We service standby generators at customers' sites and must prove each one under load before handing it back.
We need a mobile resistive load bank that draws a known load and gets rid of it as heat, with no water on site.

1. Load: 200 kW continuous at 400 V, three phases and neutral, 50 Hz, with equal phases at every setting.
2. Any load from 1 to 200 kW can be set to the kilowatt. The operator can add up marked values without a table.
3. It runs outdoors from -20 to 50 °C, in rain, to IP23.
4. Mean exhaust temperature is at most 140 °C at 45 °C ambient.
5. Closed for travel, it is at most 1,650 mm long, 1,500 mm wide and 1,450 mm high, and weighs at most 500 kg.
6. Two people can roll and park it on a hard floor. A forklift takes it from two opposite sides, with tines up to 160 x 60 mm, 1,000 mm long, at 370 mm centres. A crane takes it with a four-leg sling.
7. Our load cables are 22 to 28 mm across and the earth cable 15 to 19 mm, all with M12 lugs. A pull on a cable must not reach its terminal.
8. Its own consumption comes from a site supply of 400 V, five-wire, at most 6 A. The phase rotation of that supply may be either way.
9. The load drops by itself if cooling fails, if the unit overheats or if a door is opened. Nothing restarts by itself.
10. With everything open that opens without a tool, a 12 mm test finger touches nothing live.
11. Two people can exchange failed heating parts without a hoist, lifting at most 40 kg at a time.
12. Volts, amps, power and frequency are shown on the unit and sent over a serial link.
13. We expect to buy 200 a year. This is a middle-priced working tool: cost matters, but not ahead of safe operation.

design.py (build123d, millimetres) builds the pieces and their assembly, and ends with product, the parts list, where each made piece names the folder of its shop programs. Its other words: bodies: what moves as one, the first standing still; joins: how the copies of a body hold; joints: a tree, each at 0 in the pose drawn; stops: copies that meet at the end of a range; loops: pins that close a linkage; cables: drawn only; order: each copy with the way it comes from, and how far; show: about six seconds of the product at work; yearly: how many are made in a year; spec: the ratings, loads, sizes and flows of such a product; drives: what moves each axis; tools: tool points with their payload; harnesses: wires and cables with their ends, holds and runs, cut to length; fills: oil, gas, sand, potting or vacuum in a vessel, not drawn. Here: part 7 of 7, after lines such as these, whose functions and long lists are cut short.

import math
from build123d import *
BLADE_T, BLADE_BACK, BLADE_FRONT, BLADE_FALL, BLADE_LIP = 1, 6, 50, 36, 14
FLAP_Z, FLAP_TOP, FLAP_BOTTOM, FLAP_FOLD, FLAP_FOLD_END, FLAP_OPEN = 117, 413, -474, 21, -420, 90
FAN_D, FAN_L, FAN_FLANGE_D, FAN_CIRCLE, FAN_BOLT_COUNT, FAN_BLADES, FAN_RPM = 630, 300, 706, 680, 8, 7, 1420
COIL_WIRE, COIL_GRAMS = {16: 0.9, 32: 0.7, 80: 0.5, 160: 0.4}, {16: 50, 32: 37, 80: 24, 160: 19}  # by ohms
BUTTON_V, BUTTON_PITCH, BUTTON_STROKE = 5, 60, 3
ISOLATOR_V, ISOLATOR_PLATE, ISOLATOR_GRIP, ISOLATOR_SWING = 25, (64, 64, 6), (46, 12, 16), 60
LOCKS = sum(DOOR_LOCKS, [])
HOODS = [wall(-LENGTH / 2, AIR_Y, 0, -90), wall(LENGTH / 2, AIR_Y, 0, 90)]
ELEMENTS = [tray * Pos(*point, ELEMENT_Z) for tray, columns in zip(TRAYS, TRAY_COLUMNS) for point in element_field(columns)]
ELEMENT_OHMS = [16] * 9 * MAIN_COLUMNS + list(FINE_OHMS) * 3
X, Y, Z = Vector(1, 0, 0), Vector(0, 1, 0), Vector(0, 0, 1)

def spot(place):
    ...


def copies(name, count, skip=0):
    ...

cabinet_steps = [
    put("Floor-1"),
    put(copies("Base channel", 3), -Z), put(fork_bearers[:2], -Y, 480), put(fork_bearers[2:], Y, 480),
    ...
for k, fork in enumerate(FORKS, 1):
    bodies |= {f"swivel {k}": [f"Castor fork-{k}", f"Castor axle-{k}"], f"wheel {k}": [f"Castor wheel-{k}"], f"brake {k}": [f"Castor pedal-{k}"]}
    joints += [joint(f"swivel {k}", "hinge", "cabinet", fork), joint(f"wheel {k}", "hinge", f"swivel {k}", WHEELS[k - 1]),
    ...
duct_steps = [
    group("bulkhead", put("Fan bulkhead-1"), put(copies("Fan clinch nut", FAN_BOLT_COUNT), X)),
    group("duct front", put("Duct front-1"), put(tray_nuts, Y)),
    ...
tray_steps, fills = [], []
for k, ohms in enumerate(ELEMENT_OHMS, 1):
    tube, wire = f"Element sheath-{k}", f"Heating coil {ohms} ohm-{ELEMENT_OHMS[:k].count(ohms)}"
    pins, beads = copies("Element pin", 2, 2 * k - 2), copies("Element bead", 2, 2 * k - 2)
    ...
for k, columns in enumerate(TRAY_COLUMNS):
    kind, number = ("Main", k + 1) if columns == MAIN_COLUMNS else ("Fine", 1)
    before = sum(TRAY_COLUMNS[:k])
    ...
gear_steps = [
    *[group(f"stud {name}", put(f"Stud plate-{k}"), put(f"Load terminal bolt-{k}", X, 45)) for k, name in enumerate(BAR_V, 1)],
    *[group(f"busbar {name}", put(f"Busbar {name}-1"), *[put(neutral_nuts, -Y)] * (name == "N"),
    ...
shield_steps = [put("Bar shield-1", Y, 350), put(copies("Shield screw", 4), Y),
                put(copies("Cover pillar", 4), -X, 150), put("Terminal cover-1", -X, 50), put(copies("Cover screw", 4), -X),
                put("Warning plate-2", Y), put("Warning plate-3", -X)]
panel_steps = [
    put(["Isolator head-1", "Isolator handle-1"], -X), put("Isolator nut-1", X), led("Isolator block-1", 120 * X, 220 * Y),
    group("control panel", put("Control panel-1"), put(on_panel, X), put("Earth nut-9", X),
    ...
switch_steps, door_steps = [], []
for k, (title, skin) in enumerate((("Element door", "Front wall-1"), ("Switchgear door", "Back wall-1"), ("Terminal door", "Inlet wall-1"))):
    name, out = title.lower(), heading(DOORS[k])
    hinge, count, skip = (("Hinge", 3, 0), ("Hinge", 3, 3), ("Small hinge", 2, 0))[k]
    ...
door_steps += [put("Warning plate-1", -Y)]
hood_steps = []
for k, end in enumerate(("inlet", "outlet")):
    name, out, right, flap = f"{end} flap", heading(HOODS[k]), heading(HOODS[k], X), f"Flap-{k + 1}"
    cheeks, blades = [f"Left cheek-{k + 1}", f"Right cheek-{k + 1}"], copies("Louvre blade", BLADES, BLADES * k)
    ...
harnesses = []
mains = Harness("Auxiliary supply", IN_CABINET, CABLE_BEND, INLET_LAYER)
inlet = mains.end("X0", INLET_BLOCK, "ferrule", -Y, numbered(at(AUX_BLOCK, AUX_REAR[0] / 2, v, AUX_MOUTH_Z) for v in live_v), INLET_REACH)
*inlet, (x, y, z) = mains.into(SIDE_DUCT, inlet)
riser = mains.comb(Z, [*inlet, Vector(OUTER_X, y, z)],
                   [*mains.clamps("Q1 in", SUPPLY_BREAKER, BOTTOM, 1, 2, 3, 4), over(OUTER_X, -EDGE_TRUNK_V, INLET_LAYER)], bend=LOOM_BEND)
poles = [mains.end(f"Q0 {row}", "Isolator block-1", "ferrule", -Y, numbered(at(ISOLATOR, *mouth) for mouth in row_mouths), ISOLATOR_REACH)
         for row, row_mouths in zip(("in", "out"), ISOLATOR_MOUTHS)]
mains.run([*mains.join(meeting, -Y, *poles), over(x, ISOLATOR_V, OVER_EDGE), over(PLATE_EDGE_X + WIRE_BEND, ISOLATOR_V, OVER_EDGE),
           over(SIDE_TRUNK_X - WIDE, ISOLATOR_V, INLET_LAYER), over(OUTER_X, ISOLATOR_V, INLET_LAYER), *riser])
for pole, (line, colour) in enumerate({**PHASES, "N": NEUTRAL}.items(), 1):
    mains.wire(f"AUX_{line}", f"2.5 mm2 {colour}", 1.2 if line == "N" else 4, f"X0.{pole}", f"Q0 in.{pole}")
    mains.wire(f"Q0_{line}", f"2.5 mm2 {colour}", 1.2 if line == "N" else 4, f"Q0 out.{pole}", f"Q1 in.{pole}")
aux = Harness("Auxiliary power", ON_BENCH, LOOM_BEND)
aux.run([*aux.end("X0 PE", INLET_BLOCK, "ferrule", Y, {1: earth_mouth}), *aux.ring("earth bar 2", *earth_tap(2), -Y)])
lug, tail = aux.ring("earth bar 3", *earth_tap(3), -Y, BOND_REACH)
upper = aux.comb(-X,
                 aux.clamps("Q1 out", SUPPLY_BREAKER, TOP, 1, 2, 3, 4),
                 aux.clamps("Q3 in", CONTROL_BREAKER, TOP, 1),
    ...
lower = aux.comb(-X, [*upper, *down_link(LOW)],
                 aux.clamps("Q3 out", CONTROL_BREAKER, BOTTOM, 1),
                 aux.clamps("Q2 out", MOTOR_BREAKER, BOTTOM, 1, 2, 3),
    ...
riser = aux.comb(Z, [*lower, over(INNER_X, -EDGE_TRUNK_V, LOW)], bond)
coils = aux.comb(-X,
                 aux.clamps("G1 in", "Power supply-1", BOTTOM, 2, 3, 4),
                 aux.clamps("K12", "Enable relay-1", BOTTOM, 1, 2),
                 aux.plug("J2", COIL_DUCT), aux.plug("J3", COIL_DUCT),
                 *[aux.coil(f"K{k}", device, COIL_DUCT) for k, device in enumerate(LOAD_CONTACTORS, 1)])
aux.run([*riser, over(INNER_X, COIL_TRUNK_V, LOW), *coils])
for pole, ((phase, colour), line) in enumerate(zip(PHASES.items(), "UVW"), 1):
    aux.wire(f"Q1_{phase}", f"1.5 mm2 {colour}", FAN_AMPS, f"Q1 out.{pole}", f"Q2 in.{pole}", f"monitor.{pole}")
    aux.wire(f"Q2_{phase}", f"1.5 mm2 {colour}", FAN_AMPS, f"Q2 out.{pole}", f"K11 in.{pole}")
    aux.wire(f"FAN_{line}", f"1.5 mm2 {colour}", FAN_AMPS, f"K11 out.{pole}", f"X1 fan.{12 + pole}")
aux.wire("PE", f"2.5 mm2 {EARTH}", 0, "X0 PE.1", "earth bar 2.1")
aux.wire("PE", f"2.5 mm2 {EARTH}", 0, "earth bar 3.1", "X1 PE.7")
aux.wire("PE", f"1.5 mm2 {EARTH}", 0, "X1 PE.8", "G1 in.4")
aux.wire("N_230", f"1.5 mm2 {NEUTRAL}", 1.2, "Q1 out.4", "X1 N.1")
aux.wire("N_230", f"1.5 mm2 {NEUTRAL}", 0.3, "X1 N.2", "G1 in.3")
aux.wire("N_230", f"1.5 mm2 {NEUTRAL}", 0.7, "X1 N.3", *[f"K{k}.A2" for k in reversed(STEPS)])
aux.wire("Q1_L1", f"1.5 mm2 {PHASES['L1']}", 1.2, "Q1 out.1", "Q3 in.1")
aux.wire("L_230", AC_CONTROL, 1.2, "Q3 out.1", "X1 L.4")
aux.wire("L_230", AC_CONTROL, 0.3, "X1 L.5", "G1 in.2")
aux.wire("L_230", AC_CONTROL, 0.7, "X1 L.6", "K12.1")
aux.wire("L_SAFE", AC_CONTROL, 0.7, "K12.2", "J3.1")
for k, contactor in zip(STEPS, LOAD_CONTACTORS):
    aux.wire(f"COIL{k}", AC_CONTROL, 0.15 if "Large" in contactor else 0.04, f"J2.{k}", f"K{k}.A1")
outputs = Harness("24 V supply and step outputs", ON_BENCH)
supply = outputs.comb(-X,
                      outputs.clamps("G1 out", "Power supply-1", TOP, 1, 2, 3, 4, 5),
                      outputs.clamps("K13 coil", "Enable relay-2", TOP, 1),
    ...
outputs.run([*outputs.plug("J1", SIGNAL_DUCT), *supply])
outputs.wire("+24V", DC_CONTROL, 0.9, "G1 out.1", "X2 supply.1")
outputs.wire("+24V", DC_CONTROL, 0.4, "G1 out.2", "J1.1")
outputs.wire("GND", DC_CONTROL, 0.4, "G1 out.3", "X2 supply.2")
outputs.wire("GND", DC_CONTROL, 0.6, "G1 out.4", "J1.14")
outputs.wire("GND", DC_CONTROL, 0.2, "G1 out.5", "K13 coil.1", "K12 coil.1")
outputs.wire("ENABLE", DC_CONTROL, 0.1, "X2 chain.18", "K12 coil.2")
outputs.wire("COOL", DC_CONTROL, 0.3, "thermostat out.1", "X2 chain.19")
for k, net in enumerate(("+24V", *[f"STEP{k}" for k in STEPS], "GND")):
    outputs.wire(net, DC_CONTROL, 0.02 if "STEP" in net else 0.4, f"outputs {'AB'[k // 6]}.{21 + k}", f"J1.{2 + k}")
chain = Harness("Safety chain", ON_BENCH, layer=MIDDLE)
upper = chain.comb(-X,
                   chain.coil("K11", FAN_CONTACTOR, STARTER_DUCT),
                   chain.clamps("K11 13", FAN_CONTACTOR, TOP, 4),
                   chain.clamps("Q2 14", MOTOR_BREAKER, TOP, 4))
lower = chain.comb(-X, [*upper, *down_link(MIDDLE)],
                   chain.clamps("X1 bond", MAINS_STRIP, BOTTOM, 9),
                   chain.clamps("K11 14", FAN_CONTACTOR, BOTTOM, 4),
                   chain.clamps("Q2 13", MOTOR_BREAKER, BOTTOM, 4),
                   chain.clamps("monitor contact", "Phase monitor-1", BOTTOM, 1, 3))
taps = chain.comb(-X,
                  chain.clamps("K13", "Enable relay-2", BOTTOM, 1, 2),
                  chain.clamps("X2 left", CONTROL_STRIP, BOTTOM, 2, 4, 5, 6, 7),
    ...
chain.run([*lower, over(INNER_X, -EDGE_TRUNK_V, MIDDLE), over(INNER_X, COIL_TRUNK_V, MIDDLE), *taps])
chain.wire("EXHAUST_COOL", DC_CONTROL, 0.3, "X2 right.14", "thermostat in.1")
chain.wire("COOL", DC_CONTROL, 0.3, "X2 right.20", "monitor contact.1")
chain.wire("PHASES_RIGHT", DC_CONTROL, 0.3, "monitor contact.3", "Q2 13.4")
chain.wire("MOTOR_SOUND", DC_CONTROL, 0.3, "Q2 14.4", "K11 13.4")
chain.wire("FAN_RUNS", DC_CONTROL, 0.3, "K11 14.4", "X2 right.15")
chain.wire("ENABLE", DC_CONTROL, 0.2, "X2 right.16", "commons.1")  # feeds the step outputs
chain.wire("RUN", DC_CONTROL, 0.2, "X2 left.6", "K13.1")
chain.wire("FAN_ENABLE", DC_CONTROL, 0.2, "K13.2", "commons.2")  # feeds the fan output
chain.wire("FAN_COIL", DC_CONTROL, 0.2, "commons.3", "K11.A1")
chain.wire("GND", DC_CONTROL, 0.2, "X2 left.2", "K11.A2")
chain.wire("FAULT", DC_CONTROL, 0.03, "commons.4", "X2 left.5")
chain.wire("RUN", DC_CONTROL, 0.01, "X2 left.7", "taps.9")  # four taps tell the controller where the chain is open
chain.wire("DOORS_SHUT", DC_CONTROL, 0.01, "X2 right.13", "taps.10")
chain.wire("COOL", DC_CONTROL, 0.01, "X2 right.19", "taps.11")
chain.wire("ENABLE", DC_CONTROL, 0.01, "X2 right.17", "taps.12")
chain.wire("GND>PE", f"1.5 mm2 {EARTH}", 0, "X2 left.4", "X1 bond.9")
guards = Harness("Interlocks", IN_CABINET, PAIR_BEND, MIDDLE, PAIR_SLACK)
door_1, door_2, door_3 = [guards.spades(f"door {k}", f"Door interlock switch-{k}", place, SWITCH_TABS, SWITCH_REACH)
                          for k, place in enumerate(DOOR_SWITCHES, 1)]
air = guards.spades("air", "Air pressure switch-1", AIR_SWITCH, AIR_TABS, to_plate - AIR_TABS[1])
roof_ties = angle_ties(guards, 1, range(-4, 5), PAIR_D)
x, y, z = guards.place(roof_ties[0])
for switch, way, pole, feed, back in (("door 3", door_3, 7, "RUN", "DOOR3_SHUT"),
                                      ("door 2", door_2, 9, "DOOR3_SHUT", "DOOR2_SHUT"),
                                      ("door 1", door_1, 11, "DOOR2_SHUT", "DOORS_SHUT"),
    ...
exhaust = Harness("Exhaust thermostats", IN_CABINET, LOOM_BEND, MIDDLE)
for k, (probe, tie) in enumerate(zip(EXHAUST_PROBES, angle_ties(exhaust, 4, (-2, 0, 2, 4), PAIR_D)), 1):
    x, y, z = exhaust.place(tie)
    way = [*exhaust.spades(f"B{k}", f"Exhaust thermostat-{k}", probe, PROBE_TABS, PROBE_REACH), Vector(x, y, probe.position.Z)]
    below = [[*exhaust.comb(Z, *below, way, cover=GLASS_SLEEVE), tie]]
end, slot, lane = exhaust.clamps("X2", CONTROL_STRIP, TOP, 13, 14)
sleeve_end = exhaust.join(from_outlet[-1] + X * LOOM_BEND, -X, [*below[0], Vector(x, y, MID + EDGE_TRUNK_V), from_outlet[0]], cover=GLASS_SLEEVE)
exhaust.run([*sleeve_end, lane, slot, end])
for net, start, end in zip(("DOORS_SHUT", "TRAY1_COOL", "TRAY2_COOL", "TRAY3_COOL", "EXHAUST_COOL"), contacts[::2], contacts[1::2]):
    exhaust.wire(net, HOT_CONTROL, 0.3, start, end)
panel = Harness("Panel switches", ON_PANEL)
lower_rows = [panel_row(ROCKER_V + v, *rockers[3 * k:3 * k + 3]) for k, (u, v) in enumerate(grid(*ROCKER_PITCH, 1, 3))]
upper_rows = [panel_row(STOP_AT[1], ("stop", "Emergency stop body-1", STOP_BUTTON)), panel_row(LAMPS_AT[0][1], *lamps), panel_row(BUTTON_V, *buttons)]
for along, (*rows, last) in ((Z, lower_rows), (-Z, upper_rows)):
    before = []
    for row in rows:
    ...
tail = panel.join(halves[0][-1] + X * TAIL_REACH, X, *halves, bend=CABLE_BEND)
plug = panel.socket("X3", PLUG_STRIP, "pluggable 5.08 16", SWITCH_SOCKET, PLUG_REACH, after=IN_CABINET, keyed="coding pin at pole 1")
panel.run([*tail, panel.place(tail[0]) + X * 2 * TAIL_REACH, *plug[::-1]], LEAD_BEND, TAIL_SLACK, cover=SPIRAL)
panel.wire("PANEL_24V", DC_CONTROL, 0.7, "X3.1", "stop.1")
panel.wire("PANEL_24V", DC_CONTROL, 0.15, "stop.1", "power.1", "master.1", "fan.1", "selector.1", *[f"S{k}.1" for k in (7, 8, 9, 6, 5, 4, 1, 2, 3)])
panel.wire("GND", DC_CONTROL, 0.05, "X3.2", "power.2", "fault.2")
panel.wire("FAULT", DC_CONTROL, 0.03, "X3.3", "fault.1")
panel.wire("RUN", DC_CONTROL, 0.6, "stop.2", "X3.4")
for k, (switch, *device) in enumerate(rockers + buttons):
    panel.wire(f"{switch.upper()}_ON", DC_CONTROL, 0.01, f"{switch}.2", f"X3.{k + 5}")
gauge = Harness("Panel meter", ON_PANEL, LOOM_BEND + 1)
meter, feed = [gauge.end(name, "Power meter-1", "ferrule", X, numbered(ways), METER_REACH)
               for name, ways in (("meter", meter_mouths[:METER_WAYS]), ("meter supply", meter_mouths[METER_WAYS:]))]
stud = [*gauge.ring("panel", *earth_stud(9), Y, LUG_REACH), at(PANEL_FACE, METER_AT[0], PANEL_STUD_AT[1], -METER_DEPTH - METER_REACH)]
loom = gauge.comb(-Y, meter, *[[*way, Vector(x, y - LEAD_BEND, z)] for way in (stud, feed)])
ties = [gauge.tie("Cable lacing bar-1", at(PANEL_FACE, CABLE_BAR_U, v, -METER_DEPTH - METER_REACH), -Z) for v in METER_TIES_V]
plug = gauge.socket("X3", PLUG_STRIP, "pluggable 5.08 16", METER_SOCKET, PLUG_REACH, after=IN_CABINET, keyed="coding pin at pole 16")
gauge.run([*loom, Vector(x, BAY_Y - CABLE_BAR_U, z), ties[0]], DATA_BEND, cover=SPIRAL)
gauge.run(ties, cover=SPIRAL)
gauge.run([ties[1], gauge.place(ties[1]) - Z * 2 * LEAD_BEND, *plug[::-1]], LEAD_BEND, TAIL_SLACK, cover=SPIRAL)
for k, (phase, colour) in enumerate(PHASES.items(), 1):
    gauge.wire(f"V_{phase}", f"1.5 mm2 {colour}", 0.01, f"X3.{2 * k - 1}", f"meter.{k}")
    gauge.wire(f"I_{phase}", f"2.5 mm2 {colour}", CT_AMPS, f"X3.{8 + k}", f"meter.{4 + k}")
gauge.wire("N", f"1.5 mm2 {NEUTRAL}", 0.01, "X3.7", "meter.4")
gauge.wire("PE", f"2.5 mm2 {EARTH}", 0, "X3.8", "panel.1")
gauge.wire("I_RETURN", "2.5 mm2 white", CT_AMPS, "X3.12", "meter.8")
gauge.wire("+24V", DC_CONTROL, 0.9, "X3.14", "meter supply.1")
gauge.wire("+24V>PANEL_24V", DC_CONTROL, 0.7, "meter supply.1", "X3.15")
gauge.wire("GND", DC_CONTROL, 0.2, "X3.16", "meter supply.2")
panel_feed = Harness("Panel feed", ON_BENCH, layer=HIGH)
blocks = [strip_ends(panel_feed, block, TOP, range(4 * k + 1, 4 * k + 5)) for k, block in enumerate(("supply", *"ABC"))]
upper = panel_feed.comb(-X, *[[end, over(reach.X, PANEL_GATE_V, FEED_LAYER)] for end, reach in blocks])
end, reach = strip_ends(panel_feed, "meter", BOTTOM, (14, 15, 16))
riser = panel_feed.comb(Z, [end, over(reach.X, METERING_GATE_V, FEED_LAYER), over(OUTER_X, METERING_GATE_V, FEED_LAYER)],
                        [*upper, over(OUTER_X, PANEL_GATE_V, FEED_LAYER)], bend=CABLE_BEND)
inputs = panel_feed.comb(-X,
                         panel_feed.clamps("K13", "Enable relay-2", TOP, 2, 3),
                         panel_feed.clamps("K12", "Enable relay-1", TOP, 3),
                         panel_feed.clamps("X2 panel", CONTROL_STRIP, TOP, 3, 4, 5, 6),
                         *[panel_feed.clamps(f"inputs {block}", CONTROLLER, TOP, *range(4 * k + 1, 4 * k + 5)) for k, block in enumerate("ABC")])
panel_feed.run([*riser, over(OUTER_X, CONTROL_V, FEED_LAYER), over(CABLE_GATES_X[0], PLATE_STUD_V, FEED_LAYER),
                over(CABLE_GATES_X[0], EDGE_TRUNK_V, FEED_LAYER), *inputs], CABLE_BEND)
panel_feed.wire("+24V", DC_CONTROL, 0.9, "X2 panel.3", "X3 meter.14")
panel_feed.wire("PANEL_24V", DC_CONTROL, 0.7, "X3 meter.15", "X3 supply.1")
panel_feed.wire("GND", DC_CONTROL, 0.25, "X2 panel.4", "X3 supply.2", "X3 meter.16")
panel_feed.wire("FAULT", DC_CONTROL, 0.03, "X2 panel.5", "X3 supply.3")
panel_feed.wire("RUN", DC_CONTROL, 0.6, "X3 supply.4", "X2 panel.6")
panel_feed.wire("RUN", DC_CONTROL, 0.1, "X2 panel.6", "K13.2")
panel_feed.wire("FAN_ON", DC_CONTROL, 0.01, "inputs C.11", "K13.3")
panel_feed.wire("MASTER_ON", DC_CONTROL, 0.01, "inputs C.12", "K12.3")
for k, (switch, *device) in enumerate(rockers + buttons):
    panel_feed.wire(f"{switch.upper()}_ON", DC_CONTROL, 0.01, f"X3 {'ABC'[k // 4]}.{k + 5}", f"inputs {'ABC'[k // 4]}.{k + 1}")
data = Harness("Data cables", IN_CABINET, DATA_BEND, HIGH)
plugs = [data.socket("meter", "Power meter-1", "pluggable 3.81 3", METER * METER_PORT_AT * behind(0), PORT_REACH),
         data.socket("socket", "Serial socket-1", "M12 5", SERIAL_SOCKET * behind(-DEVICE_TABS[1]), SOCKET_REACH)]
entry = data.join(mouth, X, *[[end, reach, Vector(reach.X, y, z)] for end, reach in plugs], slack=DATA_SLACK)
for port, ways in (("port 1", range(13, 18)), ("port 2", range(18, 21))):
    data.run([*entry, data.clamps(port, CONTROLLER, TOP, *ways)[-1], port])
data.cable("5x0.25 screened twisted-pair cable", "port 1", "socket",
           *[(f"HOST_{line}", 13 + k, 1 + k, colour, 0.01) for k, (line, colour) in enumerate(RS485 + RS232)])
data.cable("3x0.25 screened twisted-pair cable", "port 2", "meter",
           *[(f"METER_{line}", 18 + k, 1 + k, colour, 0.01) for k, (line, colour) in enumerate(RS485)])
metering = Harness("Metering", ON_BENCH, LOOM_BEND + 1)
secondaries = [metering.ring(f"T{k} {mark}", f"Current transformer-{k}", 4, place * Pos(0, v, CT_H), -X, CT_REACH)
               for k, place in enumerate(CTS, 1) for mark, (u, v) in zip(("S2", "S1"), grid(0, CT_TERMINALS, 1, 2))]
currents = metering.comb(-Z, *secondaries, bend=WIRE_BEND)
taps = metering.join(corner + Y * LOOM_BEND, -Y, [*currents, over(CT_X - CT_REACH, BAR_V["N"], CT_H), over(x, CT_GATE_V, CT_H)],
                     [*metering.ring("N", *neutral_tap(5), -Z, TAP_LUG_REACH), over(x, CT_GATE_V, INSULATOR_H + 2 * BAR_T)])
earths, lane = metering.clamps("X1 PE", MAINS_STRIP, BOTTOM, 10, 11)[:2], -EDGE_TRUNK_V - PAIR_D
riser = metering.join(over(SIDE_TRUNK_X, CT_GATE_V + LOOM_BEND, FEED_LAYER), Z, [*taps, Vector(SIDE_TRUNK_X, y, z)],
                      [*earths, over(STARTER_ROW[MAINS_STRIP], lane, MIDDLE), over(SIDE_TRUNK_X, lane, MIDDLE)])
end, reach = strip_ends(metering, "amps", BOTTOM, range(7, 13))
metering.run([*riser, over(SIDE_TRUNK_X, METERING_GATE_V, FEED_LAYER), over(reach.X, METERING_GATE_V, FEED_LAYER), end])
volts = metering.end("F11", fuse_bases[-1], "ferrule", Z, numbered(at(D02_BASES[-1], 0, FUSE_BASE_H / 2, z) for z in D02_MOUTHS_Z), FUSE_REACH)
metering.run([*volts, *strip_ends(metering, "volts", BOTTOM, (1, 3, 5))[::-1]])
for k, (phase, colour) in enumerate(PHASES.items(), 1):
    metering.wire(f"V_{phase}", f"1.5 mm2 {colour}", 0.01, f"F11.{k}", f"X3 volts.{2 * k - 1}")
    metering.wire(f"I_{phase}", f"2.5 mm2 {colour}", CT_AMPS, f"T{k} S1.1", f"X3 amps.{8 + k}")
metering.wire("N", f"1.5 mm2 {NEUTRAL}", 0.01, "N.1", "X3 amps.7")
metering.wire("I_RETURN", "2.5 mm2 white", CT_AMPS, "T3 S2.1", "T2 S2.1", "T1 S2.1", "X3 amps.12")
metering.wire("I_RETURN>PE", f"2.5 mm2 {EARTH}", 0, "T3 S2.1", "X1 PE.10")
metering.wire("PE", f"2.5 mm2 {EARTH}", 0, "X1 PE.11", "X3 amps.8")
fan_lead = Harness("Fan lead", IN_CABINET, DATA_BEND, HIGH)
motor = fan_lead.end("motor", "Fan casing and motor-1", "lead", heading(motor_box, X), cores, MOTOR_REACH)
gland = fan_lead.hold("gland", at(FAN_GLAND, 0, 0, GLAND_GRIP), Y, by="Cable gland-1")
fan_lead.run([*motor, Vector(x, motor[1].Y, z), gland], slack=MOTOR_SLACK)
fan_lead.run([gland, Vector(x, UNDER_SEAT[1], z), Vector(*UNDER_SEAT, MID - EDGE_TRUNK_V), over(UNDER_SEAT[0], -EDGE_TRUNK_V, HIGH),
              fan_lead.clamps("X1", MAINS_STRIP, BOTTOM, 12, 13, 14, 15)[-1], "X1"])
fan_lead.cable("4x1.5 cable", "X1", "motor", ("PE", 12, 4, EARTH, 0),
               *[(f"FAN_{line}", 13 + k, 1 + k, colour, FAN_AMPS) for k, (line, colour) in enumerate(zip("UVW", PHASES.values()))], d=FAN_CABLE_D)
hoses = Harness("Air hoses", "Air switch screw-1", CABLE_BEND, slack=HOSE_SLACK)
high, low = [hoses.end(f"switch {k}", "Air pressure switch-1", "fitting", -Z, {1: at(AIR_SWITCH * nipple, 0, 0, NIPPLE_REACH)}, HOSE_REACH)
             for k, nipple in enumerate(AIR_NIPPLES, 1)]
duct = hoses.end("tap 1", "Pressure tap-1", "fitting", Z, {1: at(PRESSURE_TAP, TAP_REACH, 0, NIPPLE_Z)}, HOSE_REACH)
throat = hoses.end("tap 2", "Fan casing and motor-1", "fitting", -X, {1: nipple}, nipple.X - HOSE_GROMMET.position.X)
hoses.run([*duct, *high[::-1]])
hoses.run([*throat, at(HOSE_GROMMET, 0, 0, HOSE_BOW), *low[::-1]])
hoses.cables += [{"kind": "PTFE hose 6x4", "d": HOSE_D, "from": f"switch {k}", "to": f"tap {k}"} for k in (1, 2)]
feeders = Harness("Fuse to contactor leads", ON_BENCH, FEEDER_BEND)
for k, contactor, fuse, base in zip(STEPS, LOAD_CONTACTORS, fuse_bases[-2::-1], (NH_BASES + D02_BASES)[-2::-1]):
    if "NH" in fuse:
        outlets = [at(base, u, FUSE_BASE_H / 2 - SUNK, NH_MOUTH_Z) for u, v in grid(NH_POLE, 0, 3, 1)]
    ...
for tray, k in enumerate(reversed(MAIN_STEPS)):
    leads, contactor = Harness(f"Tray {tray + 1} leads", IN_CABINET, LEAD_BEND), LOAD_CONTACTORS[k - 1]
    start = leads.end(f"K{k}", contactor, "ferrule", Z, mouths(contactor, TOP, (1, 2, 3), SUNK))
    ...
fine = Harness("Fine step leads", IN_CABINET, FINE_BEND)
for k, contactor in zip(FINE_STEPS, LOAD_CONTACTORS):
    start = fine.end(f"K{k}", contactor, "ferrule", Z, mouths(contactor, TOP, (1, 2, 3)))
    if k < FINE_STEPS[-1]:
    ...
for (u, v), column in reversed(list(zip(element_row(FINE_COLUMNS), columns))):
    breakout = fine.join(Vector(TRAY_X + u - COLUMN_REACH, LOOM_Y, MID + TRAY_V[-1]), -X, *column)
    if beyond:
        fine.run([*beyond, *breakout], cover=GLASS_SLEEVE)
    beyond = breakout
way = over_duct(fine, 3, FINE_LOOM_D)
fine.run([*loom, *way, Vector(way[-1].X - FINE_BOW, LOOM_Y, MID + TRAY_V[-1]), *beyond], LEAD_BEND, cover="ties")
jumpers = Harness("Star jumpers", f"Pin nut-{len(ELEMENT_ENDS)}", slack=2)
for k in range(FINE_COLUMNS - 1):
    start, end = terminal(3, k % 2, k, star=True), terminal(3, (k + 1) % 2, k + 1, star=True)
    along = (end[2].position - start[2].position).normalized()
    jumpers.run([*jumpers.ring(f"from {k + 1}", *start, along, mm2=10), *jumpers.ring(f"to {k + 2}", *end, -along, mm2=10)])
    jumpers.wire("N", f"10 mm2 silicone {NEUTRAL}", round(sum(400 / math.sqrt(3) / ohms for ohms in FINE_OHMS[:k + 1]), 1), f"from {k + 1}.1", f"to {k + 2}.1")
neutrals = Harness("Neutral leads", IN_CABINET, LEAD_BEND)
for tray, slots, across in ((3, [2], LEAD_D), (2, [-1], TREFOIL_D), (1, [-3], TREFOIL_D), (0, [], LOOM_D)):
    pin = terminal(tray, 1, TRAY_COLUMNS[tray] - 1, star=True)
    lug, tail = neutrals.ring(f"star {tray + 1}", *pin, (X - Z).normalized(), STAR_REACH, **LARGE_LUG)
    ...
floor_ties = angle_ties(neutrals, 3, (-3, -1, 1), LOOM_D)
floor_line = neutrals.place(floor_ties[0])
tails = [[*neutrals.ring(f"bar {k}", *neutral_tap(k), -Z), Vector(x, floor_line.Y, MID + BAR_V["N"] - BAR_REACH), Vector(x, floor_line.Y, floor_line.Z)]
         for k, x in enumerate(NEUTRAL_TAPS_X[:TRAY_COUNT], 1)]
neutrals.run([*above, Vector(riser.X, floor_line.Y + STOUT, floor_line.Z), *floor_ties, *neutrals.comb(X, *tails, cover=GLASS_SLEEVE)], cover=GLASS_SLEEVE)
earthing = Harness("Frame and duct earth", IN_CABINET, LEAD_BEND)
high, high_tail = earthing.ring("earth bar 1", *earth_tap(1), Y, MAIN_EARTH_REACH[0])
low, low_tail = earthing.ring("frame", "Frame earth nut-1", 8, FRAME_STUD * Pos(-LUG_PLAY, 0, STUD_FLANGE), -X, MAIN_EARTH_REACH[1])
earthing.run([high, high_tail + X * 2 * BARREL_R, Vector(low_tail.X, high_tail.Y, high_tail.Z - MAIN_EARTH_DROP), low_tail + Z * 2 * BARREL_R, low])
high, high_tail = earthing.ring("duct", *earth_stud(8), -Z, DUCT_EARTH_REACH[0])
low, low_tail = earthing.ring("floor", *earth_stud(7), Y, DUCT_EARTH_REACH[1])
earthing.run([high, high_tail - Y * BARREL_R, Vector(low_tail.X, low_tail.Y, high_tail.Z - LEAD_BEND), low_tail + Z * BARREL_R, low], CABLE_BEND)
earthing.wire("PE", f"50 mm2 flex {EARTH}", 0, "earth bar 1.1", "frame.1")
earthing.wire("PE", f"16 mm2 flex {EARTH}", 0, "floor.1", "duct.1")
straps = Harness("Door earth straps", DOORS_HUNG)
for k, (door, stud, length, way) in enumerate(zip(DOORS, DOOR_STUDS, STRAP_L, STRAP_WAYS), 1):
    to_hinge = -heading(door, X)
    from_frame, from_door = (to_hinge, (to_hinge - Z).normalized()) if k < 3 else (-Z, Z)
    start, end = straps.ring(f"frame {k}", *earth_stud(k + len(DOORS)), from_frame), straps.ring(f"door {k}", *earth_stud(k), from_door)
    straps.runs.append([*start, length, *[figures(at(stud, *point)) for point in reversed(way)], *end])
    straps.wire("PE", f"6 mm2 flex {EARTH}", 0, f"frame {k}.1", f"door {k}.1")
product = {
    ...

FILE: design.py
    "drives": [{"joint": "fan", "by": ["Fan casing and motor-1", "Fan impeller-1"], "rated": 7.4, "peak": 17, "speed": 6 * FAN_RPM, "brake": False}],
    "tools": [],
    # Supplies
    #   Load: the generator on test, 400 V 3~ N, 289 A, to the four M12 studs; earth to the fifth, on the earth bar.
    #   Auxiliary: site mains, 400 V 3~ N PE, 4 A, to the five-way block X0, the isolator Q0 and the supply breaker Q1.
    #   Q0 is worked from outside; its second position crosses L1 and L2, for a site whose phases turn the other way.
    #   Control: 230 V, 1.2 A, from the control breaker Q3; 24 V, 2.5 A, from the power supply G1, with its 0 V earthed.
    # Loads
    #   K1 to K7 switch 1, 2, 2, 5, 10, 10 and 20 kW in the fine tray, behind D02 fuses of 4, 4, 4, 10, 20, 20 and 35 A.
    #   K8 to K10 switch a 50 kW tray each, behind NH00 fuses of 100 A; K9 and K10 together are the 100 kW step.
    #   Each tray's star point returns to the neutral bar.
    #   Fan motor: motor breaker Q2, fan contactor K11.
    # Air
    #   The fan gives 2.5 m3/s. About 2.3 pass the elements and leave 72 K warmer.
    #   The rest flushes the cabinet, and returns to the fan by the gap round the duct's inlet.
    #   The pressure switch reads the drop from the duct's inlet (4.5 m/s) to the fan's throat (8.6 m/s), ahead of all swirl:
    #   32 Pa, and some 50 with the entry's loss. A shut flap or a fan that runs backward gives none.
    # Safety chain, 24 V
    #   Stop button, three door switches, four exhaust thermostats, the cabinet's, phase monitor, Q2, K11 and the air pressure switch are in series.
    #   If an exhaust thermostat sticks, the cut-out in the same head opens the chain 40 K later and keeps it open.
    #   The chain supplies the safety relay K12, which feeds the coils of K1 to K10, and it feeds the controller's step outputs.
    #   The stop button also drops the fan, by the safety relay K13; after any other trip the fan runs on and cools the elements.
    #   Nothing restarts by itself: K12 closes only when the master button is switched on anew, K13 only when the fan button is.
    #   Studs, bars and fuses stay live until the generator's breaker is opened; they lie in a closed bay and under a shield, which open only with a tool.
    "cables": [],

    "harnesses": harnesses,
    "order": [*cabinet_steps, *duct_steps, *tray_steps, *gear_steps, *switch_steps, *panel_steps, *shield_steps, *door_steps, *hood_steps],
    "show": [
        {"move": {"inlet flap": FLAP_OPEN, "outlet flap": FLAP_OPEN}, "seconds": 1.5},
        {"move": {"isolator": ISOLATOR_SWING}, "seconds": 0.3},
        {"move": {"fan button": BUTTON_STROKE}, "seconds": 0.2},
        {"move": {"fan": 1800, "master load button": BUTTON_STROKE}, "seconds": 2.2, "steady": True},
        {"move": {"fan button": 0, "master load button": 0, **{f"lock {n + 1}": 90 for n in range(len(LOCKS))}}, "seconds": 0.5},
        {"move": {"element door": 110, "switchgear door": 110, "terminal door": 110}, "seconds": 1.8},
    ],
    "spec": {
        "grams": 400000,
        "size": [1476, 1323, 1296], "volts": 400, "amps": 289, "watts": 200000, "hz": 50, "ka": 10, "bil_kv": 6, "watts_lost": 200000,
        "cooling": "AF", "ip": "IP23", "rpm": FAN_RPM, "celsius": [-20, 50],
        "hot": {**dict.fromkeys(copies("Element fins", len(ELEMENTS)), 400),  # all as the 16 ohm elements; the smaller ones run cooler
                **{name: 820 for ohms in COIL_WIRE for name in copies(f"Heating coil {ohms} ohm", ELEMENT_OHMS.count(ohms))}},
        "mates": [["Long DIN rail-1", "DIN rail"], ["Short DIN rail-1", "DIN rail"], ["Large contactor-1", "DIN foot"], ["Supply breaker-1", "DIN foot"],
                  ["NH fuse link-1", "NH00 fuse"], ["Load terminal bolt-1", "stud M12"], ["Earth terminal bolt-1", "stud M12"],
                  ["Control panel-1", "22 mm hole"], ["Control panel-1", "cutout 96"], ["Power meter-1", "meter 96"],
                  ["Inlet wall-1", "22 mm hole"], ["Duct back-1", "gland hole M20"], ["Gland plate-1", "gland hole M20"], ["Cable gland-1", "gland M20"]],
        "swap": {"pull": list(Y), "grip": "NH fuse link-1", "release": "none", "live": False, "tools": True},
        "flows": [{"of": "air", "bar": 0.002, "in": spot(HOODS[0] * Pos(0, 0, BLADE_FRONT + 10)), "out": spot(HOODS[1] * Pos(0, 0, BLADE_FRONT + 10)),
                   "open": {"inlet flap": FLAP_OPEN, "outlet flap": FLAP_OPEN}}],
    },
}
